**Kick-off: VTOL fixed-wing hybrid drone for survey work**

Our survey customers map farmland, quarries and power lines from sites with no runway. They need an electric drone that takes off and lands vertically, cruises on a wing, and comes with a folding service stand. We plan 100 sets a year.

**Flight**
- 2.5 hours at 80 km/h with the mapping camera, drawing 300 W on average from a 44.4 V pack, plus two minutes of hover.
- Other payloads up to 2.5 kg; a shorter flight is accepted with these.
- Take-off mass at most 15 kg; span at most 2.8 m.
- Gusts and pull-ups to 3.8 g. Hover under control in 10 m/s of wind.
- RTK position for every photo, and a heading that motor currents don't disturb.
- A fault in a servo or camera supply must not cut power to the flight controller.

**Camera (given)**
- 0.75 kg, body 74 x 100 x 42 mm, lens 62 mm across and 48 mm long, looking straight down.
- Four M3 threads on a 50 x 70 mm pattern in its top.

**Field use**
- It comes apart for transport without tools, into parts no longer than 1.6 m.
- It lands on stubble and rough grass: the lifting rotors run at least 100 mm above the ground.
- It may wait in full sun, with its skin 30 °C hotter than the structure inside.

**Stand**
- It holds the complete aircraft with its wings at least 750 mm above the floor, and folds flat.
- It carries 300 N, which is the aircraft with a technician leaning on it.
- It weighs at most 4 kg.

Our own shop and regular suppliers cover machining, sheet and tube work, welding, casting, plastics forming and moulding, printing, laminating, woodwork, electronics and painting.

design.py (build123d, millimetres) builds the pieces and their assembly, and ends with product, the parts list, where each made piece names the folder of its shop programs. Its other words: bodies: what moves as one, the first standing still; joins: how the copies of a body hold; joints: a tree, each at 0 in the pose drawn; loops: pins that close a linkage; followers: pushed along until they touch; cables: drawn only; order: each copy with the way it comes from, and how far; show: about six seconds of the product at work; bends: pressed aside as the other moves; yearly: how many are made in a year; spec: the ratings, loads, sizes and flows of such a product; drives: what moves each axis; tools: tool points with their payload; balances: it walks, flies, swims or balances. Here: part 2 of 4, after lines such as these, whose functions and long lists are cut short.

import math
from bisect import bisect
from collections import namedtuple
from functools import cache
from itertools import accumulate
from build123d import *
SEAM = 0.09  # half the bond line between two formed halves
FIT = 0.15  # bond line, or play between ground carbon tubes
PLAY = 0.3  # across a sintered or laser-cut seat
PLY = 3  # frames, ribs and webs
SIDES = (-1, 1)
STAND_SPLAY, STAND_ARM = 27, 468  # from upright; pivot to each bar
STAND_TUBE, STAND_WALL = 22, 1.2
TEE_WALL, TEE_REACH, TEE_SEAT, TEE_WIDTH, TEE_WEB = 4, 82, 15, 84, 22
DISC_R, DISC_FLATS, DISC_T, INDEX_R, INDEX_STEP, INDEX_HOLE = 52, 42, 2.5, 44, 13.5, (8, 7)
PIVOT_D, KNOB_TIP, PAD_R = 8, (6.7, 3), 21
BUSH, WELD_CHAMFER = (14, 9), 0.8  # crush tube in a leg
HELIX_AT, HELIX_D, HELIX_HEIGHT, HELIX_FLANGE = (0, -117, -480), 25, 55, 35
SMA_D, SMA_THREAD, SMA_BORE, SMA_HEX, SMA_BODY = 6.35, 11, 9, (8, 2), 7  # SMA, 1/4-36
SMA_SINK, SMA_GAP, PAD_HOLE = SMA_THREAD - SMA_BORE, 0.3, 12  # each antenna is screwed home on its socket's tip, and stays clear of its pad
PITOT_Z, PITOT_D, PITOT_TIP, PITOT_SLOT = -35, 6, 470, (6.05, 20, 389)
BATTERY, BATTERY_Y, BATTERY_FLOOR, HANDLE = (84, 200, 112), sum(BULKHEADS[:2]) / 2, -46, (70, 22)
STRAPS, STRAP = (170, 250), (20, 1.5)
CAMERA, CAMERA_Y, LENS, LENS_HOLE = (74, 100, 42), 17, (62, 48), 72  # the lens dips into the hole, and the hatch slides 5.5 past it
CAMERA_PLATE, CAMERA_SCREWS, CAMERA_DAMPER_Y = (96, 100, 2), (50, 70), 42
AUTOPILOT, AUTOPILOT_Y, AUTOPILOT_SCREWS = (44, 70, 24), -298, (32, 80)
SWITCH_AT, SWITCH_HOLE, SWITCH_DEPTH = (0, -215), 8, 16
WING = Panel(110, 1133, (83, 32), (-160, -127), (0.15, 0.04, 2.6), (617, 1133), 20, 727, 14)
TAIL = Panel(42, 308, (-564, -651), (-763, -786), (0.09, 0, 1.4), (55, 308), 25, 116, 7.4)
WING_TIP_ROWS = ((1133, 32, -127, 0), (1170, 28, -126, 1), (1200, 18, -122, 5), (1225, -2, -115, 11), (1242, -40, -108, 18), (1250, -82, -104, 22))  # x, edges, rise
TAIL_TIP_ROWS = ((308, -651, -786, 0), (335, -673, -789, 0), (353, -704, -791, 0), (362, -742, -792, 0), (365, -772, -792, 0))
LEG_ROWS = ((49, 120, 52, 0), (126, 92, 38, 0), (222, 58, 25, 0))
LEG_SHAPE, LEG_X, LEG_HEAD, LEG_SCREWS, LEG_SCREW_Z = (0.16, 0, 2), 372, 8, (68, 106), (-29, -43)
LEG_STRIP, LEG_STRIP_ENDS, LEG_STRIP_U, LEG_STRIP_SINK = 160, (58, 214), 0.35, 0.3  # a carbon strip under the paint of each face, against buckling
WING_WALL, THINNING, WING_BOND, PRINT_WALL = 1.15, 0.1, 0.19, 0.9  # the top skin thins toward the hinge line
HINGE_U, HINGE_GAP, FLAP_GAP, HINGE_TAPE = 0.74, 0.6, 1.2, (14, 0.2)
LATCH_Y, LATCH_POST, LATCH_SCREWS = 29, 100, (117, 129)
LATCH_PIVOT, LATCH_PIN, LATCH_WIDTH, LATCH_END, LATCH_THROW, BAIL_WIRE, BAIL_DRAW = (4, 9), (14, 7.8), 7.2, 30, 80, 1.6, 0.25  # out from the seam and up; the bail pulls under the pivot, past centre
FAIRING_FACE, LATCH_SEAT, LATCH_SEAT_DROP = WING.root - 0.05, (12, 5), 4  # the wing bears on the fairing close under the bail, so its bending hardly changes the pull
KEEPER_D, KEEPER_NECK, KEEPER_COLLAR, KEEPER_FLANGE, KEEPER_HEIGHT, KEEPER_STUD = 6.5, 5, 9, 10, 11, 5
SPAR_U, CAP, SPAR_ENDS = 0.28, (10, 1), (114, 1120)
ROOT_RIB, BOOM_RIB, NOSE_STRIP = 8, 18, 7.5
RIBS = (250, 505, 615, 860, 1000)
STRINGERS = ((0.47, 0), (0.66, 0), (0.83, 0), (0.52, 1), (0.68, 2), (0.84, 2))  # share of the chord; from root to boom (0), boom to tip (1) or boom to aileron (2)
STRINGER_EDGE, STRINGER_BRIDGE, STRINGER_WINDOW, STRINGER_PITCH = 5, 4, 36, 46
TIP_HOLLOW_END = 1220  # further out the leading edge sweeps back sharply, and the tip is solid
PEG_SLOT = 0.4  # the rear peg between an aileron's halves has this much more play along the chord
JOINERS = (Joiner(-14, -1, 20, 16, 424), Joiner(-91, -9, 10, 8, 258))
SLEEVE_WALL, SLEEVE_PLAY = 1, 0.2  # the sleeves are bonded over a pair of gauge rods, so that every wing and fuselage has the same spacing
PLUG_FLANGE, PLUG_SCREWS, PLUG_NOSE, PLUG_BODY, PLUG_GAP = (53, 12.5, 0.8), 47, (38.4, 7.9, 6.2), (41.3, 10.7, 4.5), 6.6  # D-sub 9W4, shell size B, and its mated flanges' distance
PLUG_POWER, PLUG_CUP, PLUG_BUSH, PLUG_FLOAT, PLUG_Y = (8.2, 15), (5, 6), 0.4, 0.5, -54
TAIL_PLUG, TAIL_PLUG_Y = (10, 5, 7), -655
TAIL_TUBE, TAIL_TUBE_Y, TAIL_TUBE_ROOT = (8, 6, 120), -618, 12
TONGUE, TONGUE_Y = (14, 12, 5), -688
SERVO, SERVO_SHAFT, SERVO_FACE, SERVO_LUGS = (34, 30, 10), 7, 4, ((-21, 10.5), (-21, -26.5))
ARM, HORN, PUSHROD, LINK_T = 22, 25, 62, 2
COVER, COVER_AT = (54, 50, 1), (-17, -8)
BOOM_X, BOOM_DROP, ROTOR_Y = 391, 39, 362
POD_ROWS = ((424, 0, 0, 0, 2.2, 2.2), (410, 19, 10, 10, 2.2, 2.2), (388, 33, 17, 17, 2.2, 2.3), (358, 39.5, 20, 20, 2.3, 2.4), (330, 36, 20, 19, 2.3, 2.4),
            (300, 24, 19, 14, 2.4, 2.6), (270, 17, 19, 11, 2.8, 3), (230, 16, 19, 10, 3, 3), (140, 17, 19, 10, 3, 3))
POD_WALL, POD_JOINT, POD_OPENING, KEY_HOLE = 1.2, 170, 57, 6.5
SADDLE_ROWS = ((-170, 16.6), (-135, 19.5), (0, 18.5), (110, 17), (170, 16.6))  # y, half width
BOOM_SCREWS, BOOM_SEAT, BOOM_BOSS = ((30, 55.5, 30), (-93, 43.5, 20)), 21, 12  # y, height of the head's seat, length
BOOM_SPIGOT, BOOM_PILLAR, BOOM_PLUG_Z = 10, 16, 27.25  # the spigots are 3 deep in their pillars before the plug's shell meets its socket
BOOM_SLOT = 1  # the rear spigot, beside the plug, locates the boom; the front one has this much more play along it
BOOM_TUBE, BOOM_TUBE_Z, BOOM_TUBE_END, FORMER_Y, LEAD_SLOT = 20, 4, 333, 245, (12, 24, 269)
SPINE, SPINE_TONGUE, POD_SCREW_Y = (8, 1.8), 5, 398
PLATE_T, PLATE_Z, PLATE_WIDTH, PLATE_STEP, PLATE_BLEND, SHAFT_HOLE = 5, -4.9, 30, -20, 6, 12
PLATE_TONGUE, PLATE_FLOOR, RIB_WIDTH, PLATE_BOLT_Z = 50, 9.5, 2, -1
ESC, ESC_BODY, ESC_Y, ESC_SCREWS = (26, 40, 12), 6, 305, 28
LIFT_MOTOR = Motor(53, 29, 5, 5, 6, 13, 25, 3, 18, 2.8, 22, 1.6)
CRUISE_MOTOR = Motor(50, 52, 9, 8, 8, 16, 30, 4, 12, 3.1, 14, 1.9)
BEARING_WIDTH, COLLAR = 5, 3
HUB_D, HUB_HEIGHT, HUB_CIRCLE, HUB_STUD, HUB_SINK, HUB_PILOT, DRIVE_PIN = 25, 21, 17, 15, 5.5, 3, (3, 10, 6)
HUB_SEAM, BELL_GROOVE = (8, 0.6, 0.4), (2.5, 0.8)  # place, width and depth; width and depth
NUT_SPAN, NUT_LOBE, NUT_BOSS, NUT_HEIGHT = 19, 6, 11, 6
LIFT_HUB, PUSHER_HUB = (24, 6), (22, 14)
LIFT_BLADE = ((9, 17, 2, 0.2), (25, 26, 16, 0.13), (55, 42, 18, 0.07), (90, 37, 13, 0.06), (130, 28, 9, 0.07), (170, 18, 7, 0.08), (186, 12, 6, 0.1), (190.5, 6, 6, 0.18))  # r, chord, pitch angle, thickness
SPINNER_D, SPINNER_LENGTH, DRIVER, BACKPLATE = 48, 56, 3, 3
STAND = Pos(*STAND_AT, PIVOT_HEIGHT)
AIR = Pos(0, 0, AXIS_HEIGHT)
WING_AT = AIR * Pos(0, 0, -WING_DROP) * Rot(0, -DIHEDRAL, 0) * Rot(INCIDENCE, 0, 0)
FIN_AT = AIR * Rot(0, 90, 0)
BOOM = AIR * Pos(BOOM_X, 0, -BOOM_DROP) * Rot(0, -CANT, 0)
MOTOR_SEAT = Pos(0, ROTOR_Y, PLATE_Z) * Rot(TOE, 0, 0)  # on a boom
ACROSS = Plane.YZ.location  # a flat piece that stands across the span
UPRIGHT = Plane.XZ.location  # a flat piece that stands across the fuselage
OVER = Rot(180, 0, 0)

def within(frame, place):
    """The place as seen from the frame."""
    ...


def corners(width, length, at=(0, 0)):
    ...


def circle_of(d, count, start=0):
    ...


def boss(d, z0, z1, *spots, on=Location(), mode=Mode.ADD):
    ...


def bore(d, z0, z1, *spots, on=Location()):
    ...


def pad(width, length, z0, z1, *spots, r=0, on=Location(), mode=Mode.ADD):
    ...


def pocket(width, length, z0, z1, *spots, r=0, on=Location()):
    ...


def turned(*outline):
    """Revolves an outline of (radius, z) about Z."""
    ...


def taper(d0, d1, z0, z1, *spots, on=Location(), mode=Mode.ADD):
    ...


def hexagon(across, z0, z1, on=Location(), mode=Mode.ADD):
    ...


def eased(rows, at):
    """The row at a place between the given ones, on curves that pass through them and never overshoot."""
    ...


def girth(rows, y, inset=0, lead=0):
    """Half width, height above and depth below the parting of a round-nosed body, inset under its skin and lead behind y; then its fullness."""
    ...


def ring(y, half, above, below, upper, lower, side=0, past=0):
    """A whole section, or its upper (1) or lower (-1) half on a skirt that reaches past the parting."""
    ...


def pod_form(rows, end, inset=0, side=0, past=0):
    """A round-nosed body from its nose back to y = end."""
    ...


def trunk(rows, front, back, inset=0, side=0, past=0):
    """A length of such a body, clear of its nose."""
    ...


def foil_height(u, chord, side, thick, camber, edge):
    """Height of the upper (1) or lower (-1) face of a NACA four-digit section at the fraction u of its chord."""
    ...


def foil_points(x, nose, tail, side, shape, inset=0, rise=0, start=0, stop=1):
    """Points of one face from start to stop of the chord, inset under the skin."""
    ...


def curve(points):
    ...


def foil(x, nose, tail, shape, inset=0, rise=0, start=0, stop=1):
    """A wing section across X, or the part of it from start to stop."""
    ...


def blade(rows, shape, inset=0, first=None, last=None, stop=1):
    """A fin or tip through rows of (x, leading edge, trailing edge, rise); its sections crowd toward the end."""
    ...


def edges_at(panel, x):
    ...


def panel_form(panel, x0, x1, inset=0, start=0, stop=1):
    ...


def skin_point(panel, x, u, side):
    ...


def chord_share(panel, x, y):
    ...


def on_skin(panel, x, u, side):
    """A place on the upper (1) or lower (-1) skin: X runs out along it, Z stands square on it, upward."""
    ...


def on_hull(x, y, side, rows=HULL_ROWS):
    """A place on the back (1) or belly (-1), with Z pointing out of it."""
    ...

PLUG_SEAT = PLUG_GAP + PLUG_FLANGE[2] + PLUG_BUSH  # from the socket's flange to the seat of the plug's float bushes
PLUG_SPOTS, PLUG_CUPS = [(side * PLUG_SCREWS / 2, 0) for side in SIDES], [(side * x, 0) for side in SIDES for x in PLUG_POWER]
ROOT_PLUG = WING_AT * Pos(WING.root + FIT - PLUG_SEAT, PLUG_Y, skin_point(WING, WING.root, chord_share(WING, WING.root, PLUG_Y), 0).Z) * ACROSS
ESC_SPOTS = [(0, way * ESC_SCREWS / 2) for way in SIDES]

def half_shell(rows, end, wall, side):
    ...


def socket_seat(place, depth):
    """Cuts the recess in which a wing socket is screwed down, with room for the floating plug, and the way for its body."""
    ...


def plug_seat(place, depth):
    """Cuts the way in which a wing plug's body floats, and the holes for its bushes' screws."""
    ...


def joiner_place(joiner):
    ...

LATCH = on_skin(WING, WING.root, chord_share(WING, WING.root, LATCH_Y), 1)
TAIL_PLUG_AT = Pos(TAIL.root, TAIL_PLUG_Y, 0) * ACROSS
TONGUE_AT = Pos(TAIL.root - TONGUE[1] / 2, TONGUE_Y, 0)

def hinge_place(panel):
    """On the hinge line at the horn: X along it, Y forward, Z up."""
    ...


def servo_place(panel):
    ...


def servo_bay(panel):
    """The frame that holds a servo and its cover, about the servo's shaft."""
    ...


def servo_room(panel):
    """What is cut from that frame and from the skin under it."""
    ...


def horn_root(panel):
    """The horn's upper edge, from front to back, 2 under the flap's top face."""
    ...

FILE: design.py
@cache
def make_flap(panel):
    """Hinged at its top skin; its nose is bevelled for the downward throw, and it is hollow between ribs."""
    first, last = panel.flap[0] + FLAP_GAP, panel.flap[1] - FLAP_GAP
    hinge, (front, back) = hinge_place(panel), horn_root(panel)
    nose = hinge * Pos(0, -HINGE_GAP, 0) * Rot(-panel.throw - 4, 0, 0)
    stop = 0.95 if panel == WING else 0.91
    with BuildPart() as room:
        add(panel_form(panel, first + 1.2, last - 1.2, 0.8, HINGE_U - 0.02, stop))
        pocket(1200, 40, -40, 10, (0, 19), on=nose)
        pocket(8, 120, -40, 10, on=hinge)
        pocket(0.9, 2000, -40, 40, *((first + (last - first) * k / 6, 0) for k in (2, 4, 5)))
        pocket(3, 2000, -40, 40, ((first + last) / 2, 0))
    with BuildPart() as flap:
        add(panel_form(panel, first, last, 0, HINGE_U - 0.01))
        pocket(1200, 40, -40, 10, (0, 20), on=nose)
        add(room.part, mode=Mode.SUBTRACT)
        for cell in room.solids():  # powder holes
            bore(4, -2.5, 1, on=nose * Pos(within(nose, Pos(cell.center())).position.X, 0, -4.2 if panel == TAIL else -8) * Rot(-90, 0, 0))
        with BuildSketch(Plane(hinge * ACROSS)):
            Polygon((front[0] + FIT, front[1] + 0.05), (back[0] - FIT, back[1] + 0.05), (back[0] - FIT, -HORN), (front[0] + FIT, -HORN), align=None)
        extrude(amount=(LINK_T + PLAY) / 2, both=True, mode=Mode.SUBTRACT)
    return flap.part


AILERON_JOINT = sum(WING.flap) / 2
AILERON_PEGS = [(tuple(skin_point(WING, AILERON_JOINT, u, 0))[1:], d) for u, d in ((0.81, 4), (0.87, 3))]


@cache
def make_aileron(half):
    """The inner (-1) or outer (1) half, which are bonded over two pegs."""
    (front, large), (rear, small) = AILERON_PEGS
    face = AILERON_JOINT + half * 0.05
    with BuildPart() as aileron:
        add(make_flap(WING))
        pocket(600, 600, -50, 50, (face - half * 300, 0))
        if half < 0:
            for spot, d in AILERON_PEGS:
                boss(d + 2, AILERON_JOINT - 2, face, spot, on=ACROSS)
                boss(d, AILERON_JOINT - 1, AILERON_JOINT + 9, spot, on=ACROSS)
        else:
            for grow, depth, mode in ((2, 11, Mode.ADD), (PLAY, 10, Mode.SUBTRACT)):  # the sockets, then their holes
                boss(large + grow, face, AILERON_JOINT + depth, front, on=ACROSS, mode=mode)
                pad(small + grow + PEG_SLOT, small + grow, face, AILERON_JOINT + depth, rear, r=(small + grow) / 2, on=ACROSS, mode=mode)
    return aileron.part


def flap_bay(panel, r):
    """The cut-out for a flap, seen from above."""
    reach = panel.flap[1] + (20 if panel == WING else 0)
    inner, outer = (skin_point(panel, x, HINGE_U, 1) for x in (panel.flap[0], reach))
    with BuildSketch() as bay:
        Polygon((inner.X, inner.Y + HINGE_GAP), (inner.X, inner.Y - 90), (outer.X, outer.Y - 90), (outer.X, outer.Y + HINGE_GAP), align=None)
        if r:
            fillet(bay.vertices(), r)
    return bay.sketch


# ---------------------------------------------------------------- wing (the right one; the left is its mirror image)

WING_LINING = WING_WALL + WING_BOND
BOOM_IN_WING = within(WING_AT, BOOM)
BOOM_PLUG = Pos(0, PLUG_Y, BOOM_PLUG_Z) * Rot(0, 0, 90) * OVER
BOOM_SPOTS, SPIGOT_TOP = [(0, y) for y, _, _ in BOOM_SCREWS], BOOM_SEAT + BOOM_SPIGOT
LATCH_SPOTS = [(x - WING.root, 0) for x in LATCH_SCREWS]
BOOM_RIB_X = BOOM_X - 1


def skin_openings(side):
    """Routed openings of the top (1) or bottom (-1) skin: place, width, length and corner radius."""
    flat = lambda place: Pos(place.position.X, place.position.Y)
    if side > 0:
        return [*((flat(BOOM_IN_WING * Pos(0, y, seat - 1)), 13.5, 13.5, 6.75) for y, seat, _ in BOOM_SCREWS), *((flat(LATCH * Pos(*spot)), 4, 4, 2) for spot in LATCH_SPOTS)]
    cover = servo_place(WING) * Pos(*COVER_AT, -WING.seat)
    pillar = BOOM_PILLAR + 1.5
    return [*((flat(BOOM_IN_WING * Pos(*spot, BOOM_SEAT + 2)), pillar, pillar, pillar / 2) for spot in BOOM_SPOTS),
            (flat(BOOM_IN_WING * Pos(0, PLUG_Y, BOOM_SEAT + 2)), PLUG_FLANGE[1] + 2.5, PLUG_FLANGE[0] + 2.5, 2),
            (flat(cover) * Rot(0, 0, cover.orientation.Z), COVER[0] + 1.5, COVER[1] + 1.5, 4.5)]


@cache
def make_wing_skin(side):
    def section(x):
        outer, front, aft = (foil_points(x, *edges_at(WING, x), side, WING.shape, inset) for inset in (0, WING_WALL, WING_WALL - THINNING * (side > 0)))
        inner = front[:10] + aft[10:]
        outer[0].Z = inner[0].Z = side * SEAM
        inner[-1].Y = outer[-1].Y
        return Wire([curve(outer), Edge.make_line(outer[-1], inner[-1]), curve(inner[::-1]), Edge.make_line(inner[0], outer[0])])

    with BuildPart() as skin:
        add(Solid.make_loft([section(WING.root + FIT), section(WING.end - FIT)], True))
        extrude(flap_bay(WING, 1.5), amount=40, both=True, mode=Mode.SUBTRACT)
        for place, width, length, r in skin_openings(side):
            bore(width, -40, 40, on=place) if width == length else pocket(width, length, -40, 40, r=r, on=place)
    return skin.part


def cap_place(side, x=sum(SPAR_ENDS) / 2):
    return on_skin(WING, x, SPAR_U, side) * Pos(0, 0, -side * (WING_LINING + 0.02 + CAP[1] / 2))


def web_place(u, ahead=0):
    """An upright plane along a line of the chord; its X is nil at the wing's root."""
    root, end = (skin_point(WING, x, u, 0) for x in (WING.root, WING.end))
    along = Vector(end.X - root.X, end.Y - root.Y, 0)
    return Plane((root.X, root.Y, 0), x_dir=along, z_dir=along.cross(Vector(0, 0, 1))).location * Pos(0, 0, -ahead)


def web_outline(u, x0, x1, inset):
    return [(x - WING.root, skin_point(WING, x, u, side).Z - side * inset) for x, side in ((x0, -1), (x1, -1), (x1, 1), (x0, 1))]


OUTBOARD = BOOM_RIB_X + BOOM_RIB / 2 + FIT
WEB_ENDS = ((WING.root + ROOT_RIB + FIT, BOOM_RIB_X - BOOM_RIB / 2 - 0.05), (OUTBOARD, SPAR_ENDS[1]), (OUTBOARD, RIBS[2] - PLY / 2 - 0.05))
REAR_SPAR = web_place(HINGE_U, HINGE_GAP + PLY / 2)
NOSE = web_place(0, -NOSE_STRIP) * OVER


def half_laps(u, first, last):
    """The slots in which the ribs cross a web."""
    for x in RIBS:
        if first < x < last:
            with Locations((within(web_place(u), Pos(middle := skin_point(WING, x, u, 0))).position.X, middle.Z)):
                Rectangle(PLY + PLAY, 40, align=(Align.CENTER, Align.MIN), mode=Mode.SUBTRACT)


@cache
def make_spar_web(k):
    """The shear web between the carbon caps, half-lapped with the ribs"""
    first, last = WEB_ENDS[k]
    with BuildPart() as web:
        with BuildSketch():
            Polygon(*web_outline(SPAR_U, first, last, WING_LINING + CAP[1] + 0.2), align=None)
            half_laps(SPAR_U, first, last)
        extrude(amount=PLY / 2, both=True)
    return web.part


@cache
def make_rear_spar():
    """It closes the wing ahead of the aileron."""
    with BuildPart() as spar:
        with BuildSketch():
            with Locations((0, THINNING / 2)):
                Polygon(*web_outline(HINGE_U - 0.002, WING.flap[0], WING.end - 1, WING_LINING - THINNING), align=None)
        extrude(amount=PLY / 2, both=True)
    return spar.part


def between_skins(x, u):
    """The lower and upper edge of a stringer, which meets the sloping skins with its rear face."""
    lead, trail = edges_at(WING, x)
    low, high = (skin_point(WING, x, u + PLY / 2 / (lead - trail), side).Z for side in SIDES)
    return low + WING_WALL + FIT, high - WING_WALL - FIT + THINNING / 2 * (u > 0.6)


@cache
def make_stringer(k):
    """It ties skin to skin. No panel is left over 46 wide, so each bears 5 MPa, where 30 degrees of sun cause 4.3"""
    u, bay = STRINGERS[k]
    first, last = WEB_ENDS[bay]
    servo = WING.horn + COVER_AT[0]
    clear = [first, *(x for x in RIBS if first < x < last), last]
    with BuildPart() as stringer:
        with BuildSketch():
            Polygon(*((x - WING.root, between_skins(x, u)[edge]) for x, edge in ((first, 0), (last, 0), (last, 1), (first, 1))), align=None)
            half_laps(u, first, last)
            if first < servo < last:
                with Locations((servo - WING.root, between_skins(servo, u)[1] - STRINGER_BRIDGE)):
                    RectangleRounded(COVER[0] + 16, 40, 2, align=(Align.CENTER, Align.MAX), mode=Mode.SUBTRACT)
            for start, end in zip(clear, clear[1:]):
                count = int((end - start - 8) / STRINGER_PITCH)
                for x in ((start + end) / 2 + STRINGER_PITCH * (i - (count - 1) / 2) for i in range(count)):
                    low, high = between_skins(x, u)
                    if high - low > 3 * STRINGER_EDGE and abs(x - servo) > COVER[0] / 2 + STRINGER_WINDOW:
                        with Locations((x - WING.root, (low + high) / 2)):
                            SlotOverall(STRINGER_WINDOW, round(high - low) - 2 * STRINGER_EDGE, mode=Mode.SUBTRACT)
        extrude(amount=PLY / 2, both=True)
    return stringer.part


@cache
def make_nose_strip():
    """The land on which both skins are lined up and bonded at the leading edge"""
    first, last = WEB_ENDS[0][0] + 1 - WING.root, SPAR_ENDS[1] - WING.root
    with BuildPart() as strip:
        add(panel_form(WING, WING.root, WING.end, WING_LINING).moved(NOSE.inverse()))
        pad(last - first, 40, 0, NOSE_STRIP, ((first + last) / 2, 0), mode=Mode.INTERSECT)
    return strip.part


def in_wing(place, x):
    """Where a spanwise axis meets the rib at x."""
    axis = Plane(within(WING_AT, place))
    point = axis.origin + axis.z_dir * ((x - axis.origin.X) / axis.z_dir.X)
    return point.Y, point.Z


def rib_windows(x, *shares):
    """Lightening holes and cable ways: centre and diameter."""
    return [((middle := skin_point(WING, x, u, 0)).Y, middle.Z, skin_point(WING, x, u, 1).Z - skin_point(WING, x, u, -1).Z - 11) for u in shares]


def cap_notches(x0, x1):
    for side in SIDES:
        pocket(x1 - x0 + 2, CAP[0] + 0.4, -side * (CAP[1] / 2 + 0.1), side * 5, on=cap_place(side, (x0 + x1) / 2))


@cache
def make_rib(k):
    x, face = RIBS[k], RIBS[k] + PLY / 2
    webs = [skin_point(WING, x, u, 0) for u, bay in ((SPAR_U, 0), (SPAR_U, 1), *STRINGERS) if WEB_ENDS[bay][0] < x < WEB_ENDS[bay][1]]
    stop = 0.95 if x < WING.flap[0] else chord_share(WING, face, skin_point(WING, face, HINGE_U, 0).Y + HINGE_GAP + PLY + 0.05)
    tubes = [(*in_wing(joiner_place(j), x), j.d + 2 * SLEEVE_WALL + PLAY) for j in JOINERS if x < j.reach]
    with BuildPart() as rib:
        with BuildSketch():
            add(Face(foil(face, *edges_at(WING, face), WING.shape, WING_LINING, stop=stop)).moved((Pos(face, 0, 0) * ACROSS).inverse()))
            with Locations(*((web.Y, web.Z) for web in webs)):
                Rectangle(PLY + PLAY, 40, align=(Align.CENTER, Align.MAX), mode=Mode.SUBTRACT)
            with Locations((edges_at(WING, face)[0] - NOSE_STRIP - 0.05, 0)):
                Rectangle(NOSE_STRIP, 40, align=(Align.MIN, Align.CENTER), mode=Mode.SUBTRACT)
            for side in SIDES:
                cap = cap_place(side, x).position
                with Locations((cap.Y, cap.Z + side * 4)):
                    Rectangle(CAP[0] + 0.6, 8 + CAP[1] + 0.9, mode=Mode.SUBTRACT)
            for y, z, d in tubes + rib_windows(x, *((0.14, 0.56) if tubes else (0.14, 0.42, 0.6))):
                with Locations((y, z)):
                    Circle(d / 2, mode=Mode.SUBTRACT)
        extrude(amount=PLY / 2, both=True)
    return rib.part


@cache
def make_root_rib():
    """It seats the sleeves, the plug and the latch's screws, and the latch draws its raised seat against the fairing"""
    first, last = WING.root + FIT, WING.root + ROOT_RIB
    with BuildPart() as rib:
        add(panel_form(WING, first, last, WING_LINING, 0, 0.95))
        pad(LATCH_SPOTS[1][0] + 2, 9, -WING_LINING - 8, -WING_LINING - 0.1, (LATCH_SPOTS[1][0] / 2 + 3, 0), on=LATCH)
        pad(*LATCH_SEAT, FAIRING_FACE, first + 1, (LATCH_Y, LATCH.position.Z - WING_LINING - LATCH_SEAT_DROP), r=1, on=ACROSS)
        bore(1.7, -9, 0, *LATCH_SPOTS, on=LATCH)
        cap_notches(SPAR_ENDS[0], last)
        for joiner in JOINERS:
            bore(joiner.d + 2 * SLEEVE_WALL + PLAY, 100, 130, on=within(WING_AT, joiner_place(joiner)))
        plug_seat(within(WING_AT, ROOT_PLUG), ROOT_RIB + 1)
        for y, z, d in rib_windows(last, 0.12):
            bore(d, first + 2, last + 1, (y, z), on=ACROSS)
    return rib.part


def boom_holes(d, top, lean=0, on=Location()):
    """Cuts a slot at the front boom screw and a round hole at the rear one, from the boom's seat up."""
    front, rear = BOOM_SPOTS
    with BuildSketch(Plane(on * Pos(0, 0, BOOM_SEAT))) as sketch:
        with Locations(front):
            SlotOverall(d + BOOM_SLOT, d, rotation=90)
        with Locations(rear):
            Circle(d / 2)
    extrude(sketch.sketch, amount=top - BOOM_SEAT, taper=lean, mode=Mode.SUBTRACT)


@cache
def make_boom_rib():
    """The hardpoint: its two pillars pass both skins, take the saddle's spigots and the thumb screws' squeeze."""
    first, last = BOOM_RIB_X - BOOM_RIB / 2, BOOM_RIB_X + BOOM_RIB / 2
    with BuildPart() as rib:
        add(panel_form(WING, first, last, WING_LINING, 0, 0.9))
        pocket(2 * BOOM_X, 40, -0.05, 20, (BOOM_X, 0), on=NOSE)
        for y, z, d in rib_windows(BOOM_RIB_X, 0.09):
            bore(d + 1, first - 1, last + 1, (y, z), on=ACROSS)
        for y, seat, _ in BOOM_SCREWS:
            boss(BOOM_BOSS, SPIGOT_TOP, seat, (0, y), on=BOOM_IN_WING)
        boss(BOOM_PILLAR, BOOM_SEAT + PLAY, SPIGOT_TOP, *BOOM_SPOTS, on=BOOM_IN_WING)
        boom_holes(5.5, 60, on=BOOM_IN_WING)
        boom_holes(BOOM_BOSS + PLAY, SPIGOT_TOP, on=BOOM_IN_WING)
        boom_holes(BOOM_BOSS + PLAY + 2, BOOM_SEAT + 1, lean=45, on=BOOM_IN_WING)
        cap_notches(first, last)
        bore(JOINERS[0].d + 2 * SLEEVE_WALL + PLAY, first - 9, last + 9, on=within(WING_AT, joiner_place(JOINERS[0])))
        socket_seat(BOOM_IN_WING * BOOM_PLUG, 12)
        pocket(38, 10, -20, 20, (PLUG_Y, BOOM_PLUG_Z + 9.5), r=4, on=BOOM_IN_WING * ACROSS)
    return rib.part


@cache
def make_servo_frame():
    """Bonded in the bottom skin's window"""
    place = servo_place(WING)
    with BuildPart() as flange:
        pad(COVER[0] + 10, COVER[1] + 7, -WING.seat - 5, -WING.seat + 3, COVER_AT, r=6, on=place)
        add(panel_form(WING, WING.horn - 70, WING.horn + 40, WING_LINING, 0.2, 0.8), mode=Mode.INTERSECT)
    with BuildPart() as frame:
        add(servo_bay(WING).moved(place))
        add(flange.part)
        add(servo_room(WING).moved(place), mode=Mode.SUBTRACT)
    return frame.part


@cache
def make_wing_tip():
    """Hollow and swept up; its spigot is bonded between the skins."""
    with BuildPart() as tip:
        add(blade(WING_TIP_ROWS, WING.shape))
        add(panel_form(WING, SPAR_ENDS[1] + 2, WING.end + 1, WING_LINING, 0, 0.7))
        add(blade(WING_TIP_ROWS, WING.shape, 1.1, WING.end + 2, TIP_HOLLOW_END, 0.92), mode=Mode.SUBTRACT)
        add(panel_form(WING, SPAR_ENDS[1], WING.end + 4, WING_LINING + 1.2, 0.03, 0.68), mode=Mode.SUBTRACT)
    return tip.part


# ---------------------------------------------------------------- V-tail

@cache
def make_tail_panel():
    """The right panel, hollow between ribs, with its servo bay, tube socket and locking tongue."""
    place, tube_end = servo_place(TAIL), TAIL_TUBE_ROOT + TAIL_TUBE[2]
    with BuildPart() as room:
        add(panel_form(TAIL, TAIL.root + 8, tube_end + 1.8, PRINT_WALL + 0.5, 0, HINGE_U - 0.015))  # thicker round the servo
        add(panel_form(TAIL, tube_end + 2.2, TAIL.end - 1, PRINT_WALL, 0, HINGE_U - 0.015))
        pocket(1, 400, -20, 20, *((x, TAIL.trail[0]) for x in (tube_end + 2, 190, 250)))
        boss(TAIL_TUBE[0] + 2.4, 0, tube_end + 2, (TAIL_TUBE_Y, 0), on=ACROSS, mode=Mode.SUBTRACT)
        pocket(COVER[0] + 3, COVER[1] + 3, -TAIL.seat - 3, -TAIL.seat + 3, COVER_AT, r=5, on=place)  # this rim ties the servo bay to the skin all round
    with BuildPart() as panel:
        add(panel_form(TAIL, TAIL.root + 0.05, TAIL.end))
        add(blade(TAIL_TIP_ROWS, TAIL.shape))
        extrude(flap_bay(TAIL, 0), amount=20, both=True, mode=Mode.SUBTRACT)
        add(room.part, mode=Mode.SUBTRACT)
        add(blade(TAIL_TIP_ROWS, TAIL.shape, PRINT_WALL, TAIL.end + 1, 345, 0.8), mode=Mode.SUBTRACT)
        bore(5, 120, TAIL.end + 6, (-700, 0), on=ACROSS)  # powder ways
        bore(5, TAIL.root - 1, TAIL.root + 10, (TAIL_TUBE_Y + 20, 0), on=ACROSS)
        add(servo_bay(TAIL).moved(place))
        add(servo_room(TAIL).moved(place), mode=Mode.SUBTRACT)
        pad(TONGUE[1] + 2, TONGUE[0], -TONGUE[2] / 2, TONGUE[2] / 2, (1, 0), on=TONGUE_AT)
        bore(4, -TONGUE[2], TONGUE[2], on=TONGUE_AT)
        bore(TAIL_TUBE[0] + PLAY, 0, tube_end + 0.5, (TAIL_TUBE_Y, 0), on=ACROSS)
        pocket(TAIL_PLUG[0] + PLAY, TAIL_PLUG[1] + PLAY, -1, 12, on=TAIL_PLUG_AT)
    return panel.part


# ---------------------------------------------------------------- booms

MOTOR_SCREWS = circle_of(LIFT_MOTOR.circle, 4, 45)
TUBE_AT = Pos(0, 0, BOOM_TUBE_Z) * UPRIGHT
LEG_SEATS = [AIR * Pos(LEG_X, y, z) * Rot(0, -90, 0) for z in LEG_SCREW_Z for y in LEG_SCREWS]
LEG_AT = FIN_AT * Pos(0, 0, LEG_X)
KEY_HOLES = [tuple((MOTOR_SEAT * Pos(*spot, POD_ROWS[3][2] - PLATE_Z - 1)).position)[:2] for spot in MOTOR_SCREWS]
ESC_WINDOW = (ESC[0] + 2, ESC[1] + 2)
POD_LINING, POD_CROWN, POD_SCREW = POD_WALL + FIT, POD_ROWS[-1][2], on_hull(0, POD_SCREW_Y, -1, POD_ROWS)
SPINE_FLOOR = POD_CROWN - POD_LINING - SPINE[1] - 2 * PLAY


@cache
def make_pod_top():
    with BuildPart() as shell:
        add(half_shell(POD_ROWS, POD_JOINT, POD_WALL, 1))
        bore(KEY_HOLE, 0, 40, *KEY_HOLES)
    return shell.part


@cache
def make_pod_bottom():
    with BuildPart() as shell:
        add(half_shell(POD_ROWS, POD_JOINT, POD_WALL, -1))
        bore(POD_OPENING, -40, 0, (0, ROTOR_Y))
        pocket(*ESC_WINDOW, -40, 0, (0, ESC_Y), r=3.5)  # the controller's fins stand in the air that the rotor draws
        bore(2.4, -4, 1, on=POD_SCREW)
    return shell.part


@cache
def make_pod_spine():
    """Bonded under the pod's top: its tongue goes under the saddle and one screw from below holds its post, so the top comes off over the motor plate"""
    front, back = POD_SCREW_Y - 2, POD_JOINT - SPINE_TONGUE
    with BuildPart() as spine:
        pad(SPINE[0], front - back, 0, 30, (0, (front + back) / 2))
        add(pod_form(POD_ROWS, back - 7, POD_LINING + SPINE[1], 1, 2), mode=Mode.SUBTRACT)
        boss(SPINE[0] - 1, -36, 0, on=POD_SCREW)
        add(pod_form(POD_ROWS, back - 3, POD_LINING), mode=Mode.INTERSECT)
        bore(1.7, -11, 0, on=POD_SCREW)
    return spine.part


def saddle_form(y0, y1, inset):
    _, *sizes = girth(POD_ROWS, POD_JOINT)
    stations = [y0 + (y1 - y0) * k / 20 for k in range(21)]
    return Solid.make_loft([ring(y, eased(SADDLE_ROWS, y)[0] - inset, sizes[0] - inset, sizes[1] - inset, *sizes[2:]) for y in stations])

@cache
def make_saddle():
    """The middle of the right boom: a pylon that fits the wing's underside, with the leg's pad on its inner side."""
    def underside(x):
        line = foil_points(x, *edges_at(WING, x), -1, WING.shape, -0.2, 0, 0.01)
        box = [line[-1], line[-1] + Vector(0, 0, 60), line[0] + Vector(0, 0, 60), line[0]]
        return Wire([curve(line), *(Edge.make_line(a, b) for a, b in zip(box, box[1:]))])

    leg = within(BOOM, AIR * Pos(LEG_X, sum(LEG_SCREWS) / 2, sum(LEG_SCREW_Z) / 2) * ACROSS)
    spigot = trunk(POD_ROWS, POD_JOINT + 8, POD_JOINT - 1, POD_LINING)
    with BuildPart() as pylon:
        with BuildSketch(Plane.XY.offset(BOOM_TUBE_Z + 7)):
            with Locations((0, -43)):
                RectangleRounded(27, 208, 13)
        extrude(amount=20)
        add(Solid.make_loft([underside(BOOM_X - 30), underside(BOOM_X + 30)], True).moved(BOOM_IN_WING.inverse()), mode=Mode.SUBTRACT)
    with BuildPart() as room:
        add(saddle_form(8 - POD_JOINT, POD_JOINT - 8, 1.3))
        for y, length in (*((y, 16) for y, _, _ in BOOM_SCREWS), (sum(LEG_SCREWS) / 2, LEG_SCREWS[1] - LEG_SCREWS[0] + 10)):
            pocket(60, length, -30, 30, (0, y))
        pocket(60, PLUG_FLANGE[0] + 12, BOOM_TUBE_Z + 7, 30, (0, PLUG_Y))
    with BuildPart() as saddle:
        add(saddle_form(-POD_JOINT, POD_JOINT, 0))
        add([spigot, spigot.rotate(Axis.Z, 180)])
        add(pylon.part)
        pad(LEG_SCREWS[1] - LEG_SCREWS[0] + 24, 25.6, 0, 12, r=3, on=leg)
        add(room.part, mode=Mode.SUBTRACT)
        pocket(BOOM_TUBE + PLAY, BOOM_TUBE + PLAY, -200, 200, r=2, on=TUBE_AT)
        boom_holes(BOOM_PILLAR + 2 * PLAY, 40)
        boss(BOOM_BOSS, BOOM_SEAT, SPIGOT_TOP - 1, *BOOM_SPOTS)
        taper(BOOM_BOSS, BOOM_BOSS - 2, SPIGOT_TOP - 1, SPIGOT_TOP, *BOOM_SPOTS)
        bore(6, BOOM_TUBE_Z, SPIGOT_TOP, *BOOM_SPOTS)
        pocket(*(size + 2 * PLUG_FLOAT + PLAY for size in PLUG_FLANGE[:2]), 0, PLUG_SEAT, r=1, on=BOOM_PLUG)
        plug_seat(BOOM_PLUG, 8)
        for seat in LEG_SEATS:
            bore(5, -7.2, 1, on=within(BOOM, seat))
        pocket(SPINE[0] + 2 * PLAY, 2 * (SPINE_TONGUE + 4), SPINE_FLOOR, POD_CROWN - POD_WALL + FIT, *((0, way * (POD_JOINT + 3)) for way in SIDES))
    return saddle.part


@cache
def make_pod_former():
    with BuildPart() as former:
        add(trunk(POD_ROWS, FORMER_Y + 4, FORMER_Y - 4, POD_LINING))
        pocket(SPINE[0] + 2 * PLAY, 10, SPINE_FLOOR, POD_CROWN, (0, FORMER_Y))
        pocket(BOOM_TUBE + PLAY, BOOM_TUBE + PLAY, -400, 0, r=2, on=TUBE_AT)
    return former.part


PLATE_SHOULDER, PLATE_NECK, PLATE_NOSE = BOOM_TUBE_END - ROTOR_Y, BOOM_TUBE - 2 - 0.2, PLATE_WIDTH / 2
ON_BOOM = MOTOR_SEAT.inverse()
PLATE_BOLT = Pos(0, ESC_Y, PLATE_BOLT_Z) * ACROSS
LIFT_ESC = Pos(0, ESC_Y, BOOM_TUBE_Z - BOOM_TUBE / 2) * Rot(0, 180, 0)


def motor_plate_outline():
    half, neck, end = PLATE_WIDTH / 2, PLATE_NECK / 2, PLATE_SHOULDER - PLATE_TONGUE
    side = [(neck - 1, end), (neck, end + 1), (neck, PLATE_SHOULDER + 3), (half, PLATE_STEP + 3), (half, PLATE_NOSE)]
    with BuildSketch() as outline:
        Polygon(*side, *((-x, y) for x, y in side[::-1]), align=None)
        fillet(outline.vertices().filter_by_position(Axis.Y, PLATE_SHOULDER, PLATE_NOSE + 1), PLATE_BLEND)
    return outline.sketch


@cache
def make_motor_plate():
    """About the motor's face, which is set at the toe. Its channel fills the boom tube, is bonded in it with epoxy for 120 C and cross-bolted,
    and runs on at full height to a blend beside the motor's screws"""
    floor, ceiling = (BOOM_TUBE_Z + way * PLATE_NECK / 2 for way in SIDES)
    with BuildPart() as plate:
        extrude(motor_plate_outline(), amount=BOOM_TUBE + 2)
        pocket(40, 200, ceiling, ceiling + 10, (0, BOOM_TUBE_END), on=ON_BOOM)
        pocket(40, 2 * PLATE_TONGUE, floor - 10, floor, (0, BOOM_TUBE_END - PLATE_TONGUE), on=ON_BOOM)
        pocket(60, 40, -20, 20, (PLATE_STEP + 30, PLATE_T + 20), r=PLATE_BLEND, on=ACROSS)
        pocket(PLATE_NECK - 2 * RIB_WIDTH, 200, PLATE_FLOOR, 30)
        bore(3.4, 0, PLATE_T, *MOTOR_SCREWS)
        bore(SHAFT_HOLE, 0, PLATE_T)
        bore(3.1, -10, 10, on=ON_BOOM * PLATE_BOLT)
        bore(3, -12, 0, *ESC_SPOTS, on=ON_BOOM * LIFT_ESC)
    return plate.part


def leg_strip_ends(side):
    rows = [(x, *eased(LEG_ROWS, x)[:2]) for x in LEG_STRIP_ENDS]
    return [Vector(x, lead - LEG_STRIP_U * (lead - trail), foil_height(LEG_STRIP_U, lead - trail, side, *LEG_SHAPE) - side * LEG_STRIP_SINK) for x, lead, trail in rows]


def leg_strip_place(side):
    """Under the strip in the leg's outer (1) or inner (-1) face, with Z pointing out of it."""
    top, foot = leg_strip_ends(side)
    return Plane((top + foot) / 2, x_dir=foot - top, z_dir=(foot - top).cross(Vector(0, side, 0))).location * Pos(0, 0, -CAP[1])


@cache
def make_leg():
    """The right leg: a swept blade with a shoe, on four screws; its shoulder bears under the saddle, and a carbon strip is bonded in an open groove in each face."""
    depth, lead, trail, _ = LEG_ROWS[-1]
    with BuildPart() as leg:
        add(blade(LEG_ROWS, LEG_SHAPE))
        pad(34, LEG_ROWS[0][1] - LEG_ROWS[0][2], -LEG_HEAD, 0, (39, sum(LEG_SCREWS) / 2), r=6)
        with Locations(Pos(depth + 1, (lead + trail) / 2 + 3, 0) * UPRIGHT):
            Cylinder(5, lead - trail + 10)
        fillet(leg.edges().filter_by(GeomType.CIRCLE).filter_by(lambda e: e.is_closed), 4.5)
        bore(4.5, -LEG_HEAD, 0, *((-z, y) for z in LEG_SCREW_Z for y in LEG_SCREWS))
        for side in SIDES:
            pocket(LEG_STRIP + 2 * PLAY, CAP[0] + PLAY, -0.1, 3, on=leg_strip_place(side))
    return leg.part


@cache
def make_propeller_hub():
    """It sits on the motor's pilot; two pins drive the propeller, which is clamped on the M6 stud."""
    end = HUB_HEIGHT + HUB_STUD
    with BuildPart() as hub:
        turned((0, 0), (HUB_D / 2 - 0.5, 0), (HUB_D / 2, 0.5), (HUB_D / 2, HUB_HEIGHT - 0.5), (HUB_D / 2 - 0.5, HUB_HEIGHT), (3, HUB_HEIGHT), (3, end - 0.8), (2.2, end), (0, end))
        add(make_ring(HUB_D + 1, HUB_D - 2 * HUB_SEAM[2], HUB_SEAM[1]).moved(Pos(0, 0, HUB_SEAM[0])), mode=Mode.SUBTRACT)
        bore(LIFT_MOTOR.shaft, 0, HUB_PILOT + 1)
        bore(LIFT_MOTOR.shaft - 0.2, 0, HUB_PILOT + 1.6)
        bore(3.4, 0, HUB_HEIGHT, *circle_of(HUB_CIRCLE, 2))
        bore(6, HUB_HEIGHT - HUB_SINK, HUB_HEIGHT, *circle_of(HUB_CIRCLE, 2))
        bore(DRIVE_PIN[0] - 0.02, 0, HUB_HEIGHT, *circle_of(HUB_CIRCLE, 2, 90))
    return hub.part


def nut_outline():
    with BuildSketch() as outline:
        Circle(NUT_BOSS / 2 + 0.5)
        SlotOverall(NUT_SPAN, NUT_LOBE)
        SlotOverall(NUT_SPAN, NUT_LOBE, rotation=90)
        fillet([v for v in outline.vertices() if abs(Vector(v).length - NUT_BOSS / 2 - 0.5) < 0.01], 1.2)
    return outline.sketch


@cache
def make_propeller_nut():
    with BuildPart() as nut:
        boss(NUT_BOSS, 0, NUT_HEIGHT / 2)
        extrude(nut_outline().moved(Pos(0, 0, NUT_HEIGHT / 2)), amount=NUT_HEIGHT / 2)
        bore(6, 0, NUT_HEIGHT)
    return nut.part


# ---------------------------------------------------------------- stand

STAND_LEGS = [STAND * Rot(0, -side * STAND_SPLAY, 0) * Pos(0, side * (STAND_TUBE + DISC_T) / 2, 0) for side in SIDES]  # the rear leg, then the front one
LEG_HALF = STAND_ARM - TEE_SEAT


@cache
def make_stand_leg(indexed):
    with BuildPart() as leg:
        with BuildSketch():
            RectangleRounded(STAND_TUBE, STAND_TUBE, 2)
            RectangleRounded(STAND_TUBE - 2 * STAND_WALL, STAND_TUBE - 2 * STAND_WALL, 2 - STAND_WALL, mode=Mode.SUBTRACT)
        extrude(amount=LEG_HALF, both=True)
        bore(BUSH[0] + 0.2, -20, 20, *((0, z) for z in (0, INDEX_R)[:1 + indexed]), on=UPRIGHT)
        chamfer(leg.edges().filter_by(GeomType.CIRCLE).filter_by(lambda e: e.radius > 5 and abs(e.arc_center.Y) > (STAND_TUBE - STAND_WALL) / 2), WELD_CHAMFER)  # the bushes' welds are dressed flush
    return leg.part


@cache
def make_tube(d, inside, length, closed=0, point=0, mouth=0):
    """A round tube along Z about its middle; closed plugs its upper end, point and mouth are its lead-ins outside and inside."""
    with BuildPart() as tube:
        boss(d, -length / 2, length / 2)
        bore(inside, -length / 2, length / 2 - closed)
        for size, across in ((point, d), (mouth, inside)):
            if size:
                chamfer([e for e in tube.edges().filter_by(GeomType.CIRCLE) if abs(2 * e.radius - across) < 0.01 and abs(e.arc_center.Z) > length / 2 - 0.01], size)
    return tube.part


@cache
def make_stand_tee():
    """It joins a bar, which runs along Y, to a leg, which comes down Z."""
    outer = STAND_TUBE + 2 * TEE_WALL
    with BuildPart() as tee:
        boss(outer, -TEE_WIDTH / 2, TEE_WIDTH / 2, on=UPRIGHT)
        pad(outer - 0.6, outer, 0, TEE_REACH, r=4)
        with BuildSketch(Plane.YZ):
            Polygon((-TEE_WIDTH / 2 + 2, 10), (TEE_WIDTH / 2 - 2, 10), (outer / 2 - 2, TEE_REACH - 18), (2 - outer / 2, TEE_REACH - 18), align=None)
        extrude(amount=TEE_WEB / 2, both=True)
        bore(STAND_TUBE + PLAY, -TEE_WIDTH, TEE_WIDTH, on=UPRIGHT)
        pocket(STAND_TUBE + PLAY, STAND_TUBE + PLAY, TEE_SEAT, TEE_REACH, r=2)
    return tee.part


@cache
def make_lock_disc():
    """Welded to the rear leg; the knob's tip picks one of its holes, and so the stand's height."""
    with BuildPart() as disc:
        with BuildSketch() as plan:
            Circle(DISC_R)
            with Locations(Rot(0, 0, -STAND_SPLAY) * Pos(DISC_FLATS - DISC_R, 0)):
                Rectangle(2 * DISC_R, 2 * DISC_FLATS, mode=Mode.INTERSECT)
            fillet(plan.vertices(), 6)
            Circle(PIVOT_D / 2 + 0.25, mode=Mode.SUBTRACT)
            with PolarLocations(INDEX_R, 4, 90 + STAND_SPLAY, 4 * INDEX_STEP):
                RectangleRounded(*INDEX_HOLE, 1, mode=Mode.SUBTRACT)
        extrude(amount=DISC_T / 2, both=True)
    return disc.part


# ---------------------------------------------------------------- bought: drives

def bearing_seats(motor):
    return COLLAR, motor.length - motor.cap - 1 - BEARING_WIDTH


@cache
def make_motor_base(motor):
    low, high = bearing_seats(motor)
    with BuildPart() as base:
        boss(motor.can - 1, 0, motor.foot)
        boss(motor.bearing + 4, 0, high + BEARING_WIDTH)
        bore(motor.bearing - 2, 0, motor.length)
        bore(motor.bearing, 0, low + BEARING_WIDTH)
        bore(motor.bearing, high, motor.length)
        bore(motor.screw, 0, motor.foot, *circle_of(motor.circle, 4, 45))
        for k in range(8):  # cooling windows
            if motor == CRUISE_MOTOR:
                pocket(12, 4.6, motor.can / 2 - 6, motor.can, (0, motor.foot / 2 + 0.5), r=2.3, on=Rot(0, 0, 45 * k + 22.5) * ACROSS)
            elif k % 2:
                pocket(6, 16, 0, motor.foot, (motor.can / 2 - 6, 0), r=3, on=Rot(0, 0, 45 * k))
    return base.part


@cache
def make_motor_stator(motor):
    """Laminated teeth with their coils"""
    low, high = motor.foot + 3, motor.length - motor.cap - 3
    hub, tip = motor.bearing / 2 + 2, motor.can / 2 - 3.6
    pitch = 2 * math.pi / motor.teeth
    with BuildPart() as stator:
        with BuildSketch(Plane.XY.offset(low)):
            Circle(tip)
            Circle(tip - 1.2, mode=Mode.SUBTRACT)
            with PolarLocations(tip, motor.teeth, 180 / motor.teeth):
                Rectangle(4, 1.4, mode=Mode.SUBTRACT)
            Circle(hub + 4)
            with PolarLocations((hub + tip) / 2 + 1, motor.teeth):
                Rectangle(tip - hub - 3, motor.tooth)
            Circle(hub, mode=Mode.SUBTRACT)
        extrude(amount=high - low)
        with BuildSketch(Plane.XY.offset(low - 2)):
            with PolarLocations((hub + tip) / 2 + 1.6, motor.teeth):
                Trapezoid(pitch * (tip - 2) * 0.85, tip - hub - 7, 90 - 180 / motor.teeth, rotation=90)
        extrude(amount=high - low + 4)
    return stator.part


@cache
def make_motor_rotor(motor):
    """The bell with its magnets and shaft; its steel wall carries their flux."""
    rim, floor, end = motor.can / 2, motor.length - motor.cap, motor.length
    with BuildPart() as rotor:
        turned((rim - motor.wall, motor.foot + 0.8), (rim, motor.foot + 0.8), (rim, end - 1.5), (rim - 1.5, end), (0, end), (0, floor), (rim - motor.wall, floor))
        with BuildSketch(Plane.XY.offset(motor.foot + 3)):
            with PolarLocations(rim - 2, motor.poles):
                Rectangle(2.2, 4.4 * rim / motor.poles)
        extrude(amount=floor - motor.foot - 6)
        boss(motor.shaft + 2, floor - 1, floor)
        if motor == LIFT_MOTOR:
            boss(motor.shaft, 0.5, end)
            boss(motor.shaft - 0.03, end, end + HUB_PILOT)
            add(make_ring(motor.can + 1, motor.can - 2 * BELL_GROOVE[1], BELL_GROOVE[0]).moved(Pos(0, 0, floor + 0.5)), mode=Mode.SUBTRACT)
            bore(3, floor, end, *circle_of(HUB_CIRCLE, 2))
            bore(9, floor, end, *circle_of(motor.can - 15, 8, 22.5))
        else:
            boss(PUSHER_HUB[0], end, end + DRIVER)
            boss(motor.shaft, 0.5, end + 34)
            bore(3, end + 23, end + 34)
            bore(7, floor, end, *circle_of(motor.can - 15, 8))
            for k in range(8):
                pocket(12, 4.6, rim - 7, motor.can, (0, floor + 3.4), r=2.3, on=Rot(0, 0, 45 * k) * ACROSS)
    return rotor.part


@cache
def make_ring(d, inside, height):
    with BuildPart() as ring_:
        boss(d, 0, height)
        bore(inside, 0, height)
    return ring_.part


def bearing_rings(motor):
    parting = motor.shaft + 0.42 * (motor.bearing - motor.shaft)
    return make_ring(motor.bearing, parting + 0.1, BEARING_WIDTH), make_ring(parting, motor.shaft, BEARING_WIDTH)


@cache
def make_propeller(rows, hub, shaft, ahead=0.36):
    """Two blades along X; it turns anticlockwise about its thrust, which is +Z, and its hub hangs under z = 0."""
    stations = [rows[0][0] + (rows[-1][0] - rows[0][0]) * math.sin(0.06 * k) / math.sin(1.44) for k in range(25)]
    sections = []
    for r in stations:
        chord, angle, thick = eased(rows, r)
        sections.append(foil(r, ahead * chord, (ahead - 1) * chord, (thick, 0.03, 0.5)).moved(Pos(0, 0, -hub[1] * 0.47) * Rot(angle, 0, 0)))
    one = Solid.make_loft(sections)
    with BuildPart() as propeller:
        boss(hub[0], -hub[1], 0)
        add([one, one.rotate(Axis.Z, 180)])
        bore(shaft + 0.1, -hub[1], 0)
        if rows == LIFT_BLADE:
            bore(DRIVE_PIN[0] + 0.15, -hub[1], 0, *circle_of(HUB_CIRCLE, 2))
    return propeller.part


@cache
def make_spinner():
    rim, tip = SPINNER_D / 2, SPINNER_LENGTH
    with BuildPart() as spinner:
        with BuildSketch(Plane.XZ):
            with BuildLine():
                ThreePointArc((rim, 0), (rim - 5.5, tip / 2), (4, tip))
                Polyline((4, tip), (3, tip), (3, tip - 5), (1.7, tip - 5), (1.7, tip - 9), (7, tip - 9))
                ThreePointArc((7, tip - 9), (rim - 5.6, tip / 2 - 3), (rim - 1.2, 0))
                Line((rim - 1.2, 0), (rim, 0))
            make_face()
        revolve(axis=Axis.Z)
        pocket(27, 2 * PUSHER_HUB[1] + 5, -rim, rim, r=8, on=ACROSS)
    return spinner.part


@cache
def make_spinner_backplate():
    rim = SPINNER_D / 2
    with BuildPart() as plate:
        turned((4.05, 0), (rim, 0), (rim, BACKPLATE), (rim - 1.3, BACKPLATE), (rim - 1.5, BACKPLATE + 1), (rim - 3, BACKPLATE + 1), (rim - 3, BACKPLATE), (4.05, BACKPLATE))
    return plate.part


@cache
def make_esc():
    """A potted motor controller under its finned heat sink"""
    with BuildPart() as esc:
        pad(*ESC[:2], 0, ESC[2], r=2)
        pocket(2.4, ESC[1], ESC_BODY, ESC[2], *((4 * k - 10, 0) for k in range(6)))
        bore(3.2, 0, ESC_BODY, *ESC_SPOTS)
        bore(6.8, ESC_BODY, ESC[2], *ESC_SPOTS)
    return esc.part


@cache
def make_servo():
    with BuildPart() as servo:
        pad(*SERVO[:2], -SERVO[2] / 2, SERVO[2] / 2, (-SERVO_FACE - SERVO[0] / 2, SERVO_SHAFT - SERVO[1] / 2), r=1.5)
        pad(6, SERVO[1] + 13, -1, 1, (SERVO_LUGS[0][0], SERVO_SHAFT - SERVO[1] / 2), r=3)
        bore(2.4, -1, 1, *SERVO_LUGS)
        boss(8, -SERVO_FACE, -2.5, on=ACROSS)
        bore(5.1, -SERVO_FACE - 6, 0, on=ACROSS)
    return servo.part


@cache
def make_servo_arm():
    """The servo's output shaft with its arm, which hangs along -Y."""
    with BuildPart() as arm:
        with BuildSketch():
            Circle(4)
            with Locations((0, -ARM)):
                Circle(2.6)
            Polygon((-3.8, 0), (-2.6, -ARM), (2.6, -ARM), (3.8, 0), align=None)
            with Locations((0, -ARM)):
                Circle(1, mode=Mode.SUBTRACT)
        extrude(amount=LINK_T / 2, both=True)
        boss(7.6, -2.4, -LINK_T / 2)
        boss(5, -SERVO_FACE - 5.9, -2.4)
    return arm.part


@cache
def make_pushrod():
    """An M2 rod with an eye at each end, from the origin along X."""
    with BuildPart() as rod:
        boss(6, -1.5, 1.5, (0, 0), (PUSHROD, 0))
        boss(2, 2, PUSHROD - 2, on=ACROSS)
        boss(2.9, 2, 13, on=ACROSS)
        boss(2.9, PUSHROD - 13, PUSHROD - 2, on=ACROSS)
        bore(2.08, -2, 2, (0, 0), (PUSHROD, 0))
    return rod.part


# ---------------------------------------------------------------- bought: electrics and fittings

@cache
def make_block(width, length, height, r=0):
    with BuildPart() as block:
        pad(width, length, 0, height, r=r)
    return block.part


@cache
def make_battery():
    """With its carrying handle, between the straps"""
    with BuildPart() as battery:
        pad(*BATTERY[:2], 0, BATTERY[2])
        fillet(battery.edges(), 4)
        with BuildSketch(Plane.XZ):
            with Locations((0, BATTERY[2])):
                RectangleRounded(HANDLE[0], 2 * HANDLE[1], 14)
                RectangleRounded(HANDLE[0] - 4, 2 * HANDLE[1] - 4, 12, mode=Mode.SUBTRACT)
        extrude(amount=STRAP[0] / 2, both=True)
    return battery.part


@cache
def make_strap():
    """Round the battery and under its tray"""
    with BuildPart() as strap:
        with BuildSketch(Plane.XZ):
            with Locations((0, (BATTERY[2] - PLY) / 2)):
                RectangleRounded(BATTERY[0] + 2 * STRAP[1], BATTERY[2] + PLY + 2 * STRAP[1], 2.5)
                RectangleRounded(BATTERY[0], BATTERY[2] + PLY, 1, mode=Mode.SUBTRACT)
        extrude(amount=STRAP[0] / 2, both=True)
    return strap.part


@cache
def make_socket(size):
    """A keyed socket behind z = 0"""
    with BuildPart() as socket:
        pad(*size[:2], -size[2], 0)
        with BuildSketch():
            Trapezoid(size[0] - 2.8, size[1] - 1.8, 78)
        extrude(amount=-size[2] / 2 - 0.2, mode=Mode.SUBTRACT)
    return socket.part


@cache
def make_plug(size):
    with BuildPart() as plug:
        pad(*size[:2], 0, size[2])
        with BuildSketch():
            Trapezoid(size[0] - 3, size[1] - 2, 78)
        extrude(amount=-size[2] / 2)
    return plug.part


def d_shape(grow, z0, z1, mode=Mode.ADD):
    with BuildSketch(Plane.XY.offset(z0)) as sketch:
        Trapezoid(PLUG_NOSE[0] + 2 * grow, PLUG_NOSE[1] + 2 * grow, 80)
        fillet(sketch.vertices(), 2.5 + grow)
    extrude(sketch.sketch, amount=z1 - z0, mode=mode)


@cache
def make_wing_socket(angled):
    """A D-sub 9W4 socket with the face of its flange at z = 0; angled contacts open toward -Y"""
    back = -PLUG_FLANGE[2] - PLUG_BODY[2]
    with BuildPart() as socket:
        pad(*PLUG_FLANGE[:2], -PLUG_FLANGE[2], 0, r=1)
        d_shape(0, 0, PLUG_NOSE[2])
        chamfer(socket.faces().sort_by(Axis.Z)[-1].edges(), 0.6)
        pad(*PLUG_BODY[:2], back, -PLUG_FLANGE[2], r=2.5)
        boss(PLUG_CUP[0], back - PLUG_CUP[1], back, *PLUG_CUPS)
        if angled:
            boss(PLUG_CUP[0] - 0.6, 0, PLUG_BODY[1] / 2, *((x, back - PLUG_CUP[1] / 2) for x, _ in PLUG_CUPS), on=UPRIGHT)
        bore(3, -PLUG_FLANGE[2], 0, *PLUG_SPOTS)
    return socket.part


@cache
def make_wing_plug():
    """Its mate, in the same frame; the screws clamp two bushes on which it floats"""
    back = PLUG_GAP + PLUG_FLANGE[2]
    with BuildPart() as plug:
        d_shape(0.6, PLUG_GAP - PLUG_NOSE[2] + PLAY, PLUG_GAP)
        d_shape(0.1, 0, PLUG_GAP, Mode.SUBTRACT)
        pad(*PLUG_FLANGE[:2], PLUG_GAP, back, r=1)
        pad(*PLUG_BODY[:2], back, back + PLUG_BODY[2], r=2.5)
        boss(PLUG_CUP[0], back, back + PLUG_BODY[2] + PLUG_CUP[1], *PLUG_CUPS)
        boss(4.6, PLUG_GAP - PLUG_BUSH, PLUG_SEAT, *PLUG_SPOTS)
        bore(2.4, 0, PLUG_SEAT, *PLUG_SPOTS)
    return plug.part


@cache
def make_autopilot():
    """A carrier with its sockets, and the cube of inertial sensors on it"""
    with BuildPart() as unit:
        pad(AUTOPILOT[0], AUTOPILOT_SCREWS[1] + 10, 0, 2, r=4)
        pad(*AUTOPILOT[:2], 2, 13, r=2)
        pad(36, 36, 13, AUTOPILOT[2], r=4)
        pocket(9, 4, 10, 13, *((12 * i, 25 * j) for i in (-1, 0, 1) for j in SIDES))
        bore(3.2, 0, 2, *corners(*AUTOPILOT_SCREWS))
    return unit.part


@cache
def make_camera():
    """It hangs under z = 0 and looks down"""
    with BuildPart() as camera:
        pad(*CAMERA[:2], -CAMERA[2], 0, r=5)
        boss(LENS[0], -CAMERA[2] - LENS[1], -CAMERA[2])
        bore(LENS[0] - 12, -CAMERA[2] - LENS[1], -CAMERA[2] - LENS[1] + 4)
        bore(3, -6, 0, *corners(*CAMERA_SCREWS))
    return camera.part


@cache
def make_post(d, height, stud):
    """A damper or standoff on z = 0: an M3 stud below, an M3 thread above"""
    with BuildPart() as post:
        boss(d, 0, height)
        boss(3, -stud, 0)
        bore(3, height - 5.5, height)
    return post.part


@cache
def make_arming_switch():
    """A lit push button for an 8 mm hole"""
    with BuildPart() as switch:
        boss(SWITCH_HOLE - FIT, -SWITCH_DEPTH, 0)
        boss(SWITCH_HOLE + 3, 0, 1)
        boss(SWITCH_HOLE - 2, 1, 2.5)
    return switch.part


@cache
def make_sma_socket():
    """An SMA bulkhead socket, 1/4-36, with its hexagon under z = 0"""
    with BuildPart() as socket:
        hexagon(SMA_HEX[0], -SMA_HEX[1], 0)
        boss(SMA_D, 0, SMA_THREAD)
        boss(4, -SMA_BODY, -SMA_HEX[1])
    return socket.part


@cache
def make_sma_nut():
    with BuildPart() as nut:
        hexagon(SMA_HEX[0], 0, SMA_HEX[1])
        bore(SMA_D, 0, SMA_HEX[1])
    return nut.part


def sma_plug():
    """An antenna's connector, and the room for the socket's nut under it."""
    bore(SMA_D, 0, SMA_BORE)
    bore(PAD_HOLE, 0, SMA_HEX[1])


@cache
def make_helix_antenna(flanged):
    with BuildPart() as antenna:
        boss(HELIX_D, 0, HELIX_HEIGHT)
        fillet(antenna.edges().sort_by(Axis.Z)[-1], 2.5)
        boss(HELIX_D + 1.5, 0, 17)
        if flanged:
            boss(HELIX_FLANGE, 0, 3.5)
        sma_plug()
    return antenna.part


@cache
def make_whip_antenna():
    """It screws on along Z; past its knuckle the rod hangs along -Y."""
    reach = 31
    rod = Pos(0, 0, reach) * Rot(90, 0, 0)
    with BuildPart() as antenna:
        boss(11.5, 0, 21)
        boss(8, 0, reach)
        boss(11.5, -6, 27, on=rod)
        with Locations(rod * Pos(0, 0, 27)):
            Cone(4.3, 3.2, 97, align=(Align.CENTER, Align.CENTER, Align.MIN))
        fillet(antenna.edges().sort_by(Axis.Y)[0], 2)
        sma_plug()
    return antenna.part


@cache
def make_stub_antenna():
    with BuildPart() as antenna:
        turned((0, 0), (5.5, 0), (5.5, 21), (4.2, 51), (0, 51))
        fillet(antenna.edges().sort_by(Axis.Z)[-1], 3)
        sma_plug()
    return antenna.part


@cache
def make_pitot_cover():
    """A silicone sleeve that is stretched over the tube, with a ring and a streamer; it is pulled off before flight."""
    with BuildPart() as cover:
        boss(9, -36, 45, on=UPRIGHT)
        bore(PITOT_D - 0.4, 0, 45, on=UPRIGHT)
        with Locations(Pos(0, 32, -5) * UPRIGHT):
            Torus(10, 0.9)
        pad(27, 128, -33, -31, (0, -76), r=2, on=UPRIGHT)
    return cover.part


@cache
def make_latch_base():
    """The foot of an over-centre draw latch, with X pointing out from the wing's seam: two cheeks carry the lever's rivets."""
    (x, z), half, far = LATCH_PIVOT, LATCH_WIDTH / 2, LATCH_SPOTS[1][0]
    with BuildPart() as base:
        pad(far + 3, LATCH_WIDTH, 0, 1, ((far + 3) / 2 + 1, 0), r=0.5)
        for side in SIDES:
            pad(5, z + 2.5, side * (half - 1), side * half, (x, (z + 2.5) / 2), r=1, on=UPRIGHT)
            boss(1.9, side * half, side * (half + 1.1), LATCH_PIVOT, on=UPRIGHT)
        bore(2.4, 0, 1, *LATCH_SPOTS)
    return base.part


@cache
def make_latch_lever():
    """Two arms and a thumb plate; shut, its heel stands on the foot. The foot's screws are reached between the arms."""
    half, heel = LATCH_WIDTH / 2 + 0.1, LATCH_SPOTS[1][0] + 3.3
    with BuildPart() as lever:
        with BuildSketch() as arm:
            for at, r in ((LATCH_PIVOT, 2.4), (LATCH_PIN, 3), ((LATCH_END - 1, LATCH_PIVOT[1] + 1), 1)):
                with Locations(at):
                    Circle(r)
            make_hull()
            with Locations(LATCH_PIVOT):
                Circle(1, mode=Mode.SUBTRACT)
            with Locations(LATCH_PIN):
                Circle(BAIL_WIRE / 2 + 0.05, mode=Mode.SUBTRACT)
        for side in SIDES:
            extrude(arm.sketch.moved(UPRIGHT * Pos(0, 0, side * (half + 0.5))), amount=0.5, both=True)
        pad(LATCH_END - 1.5 - heel, 2 * half, LATCH_PIVOT[1] + 0.7, LATCH_PIVOT[1] + 1.7, ((LATCH_END - 1.5 + heel) / 2, 0))
        pad(1, LATCH_WIDTH - 2, 1, LATCH_PIVOT[1] + 1.7, (heel, 0))
    return lever.part


@cache
def make_latch_bail():
    """Spring wire, with its ends in the lever and its loop round the keeper's neck; its knees are set, wing by wing, so that it is short by the draw, which takes up the pins' play and pulls the wing onto its seat."""
    (x, z), post, loop = LATCH_PIN, LATCH_POST - WING.root + BAIL_DRAW, (KEEPER_NECK + BAIL_WIRE) / 2
    leg, splay = LATCH_WIDTH / 2 + 2.4, math.radians(15)
    touch = (post - loop * math.sin(splay), loop * math.cos(splay))
    with BuildPart() as bail:
        with BuildLine(Plane.XY.offset(z)) as path:
            for side in SIDES:
                FilletPolyline((x, side * (LATCH_WIDTH / 2 - 0.5)), (x, side * leg), (touch[0] + (leg - touch[1]) / math.tan(splay), side * leg), (touch[0], side * touch[1]), radius=1.2)
            ThreePointArc(touch, (post - loop, 0), (touch[0], -touch[1]))
        with BuildSketch(path.wire() ^ 0):
            Circle(BAIL_WIRE / 2)
        sweep(path=path.wire())
    return bail.part


KEEPER_SEAT = LATCH_PIN[1] - 1 - BAIL_WIRE / 2
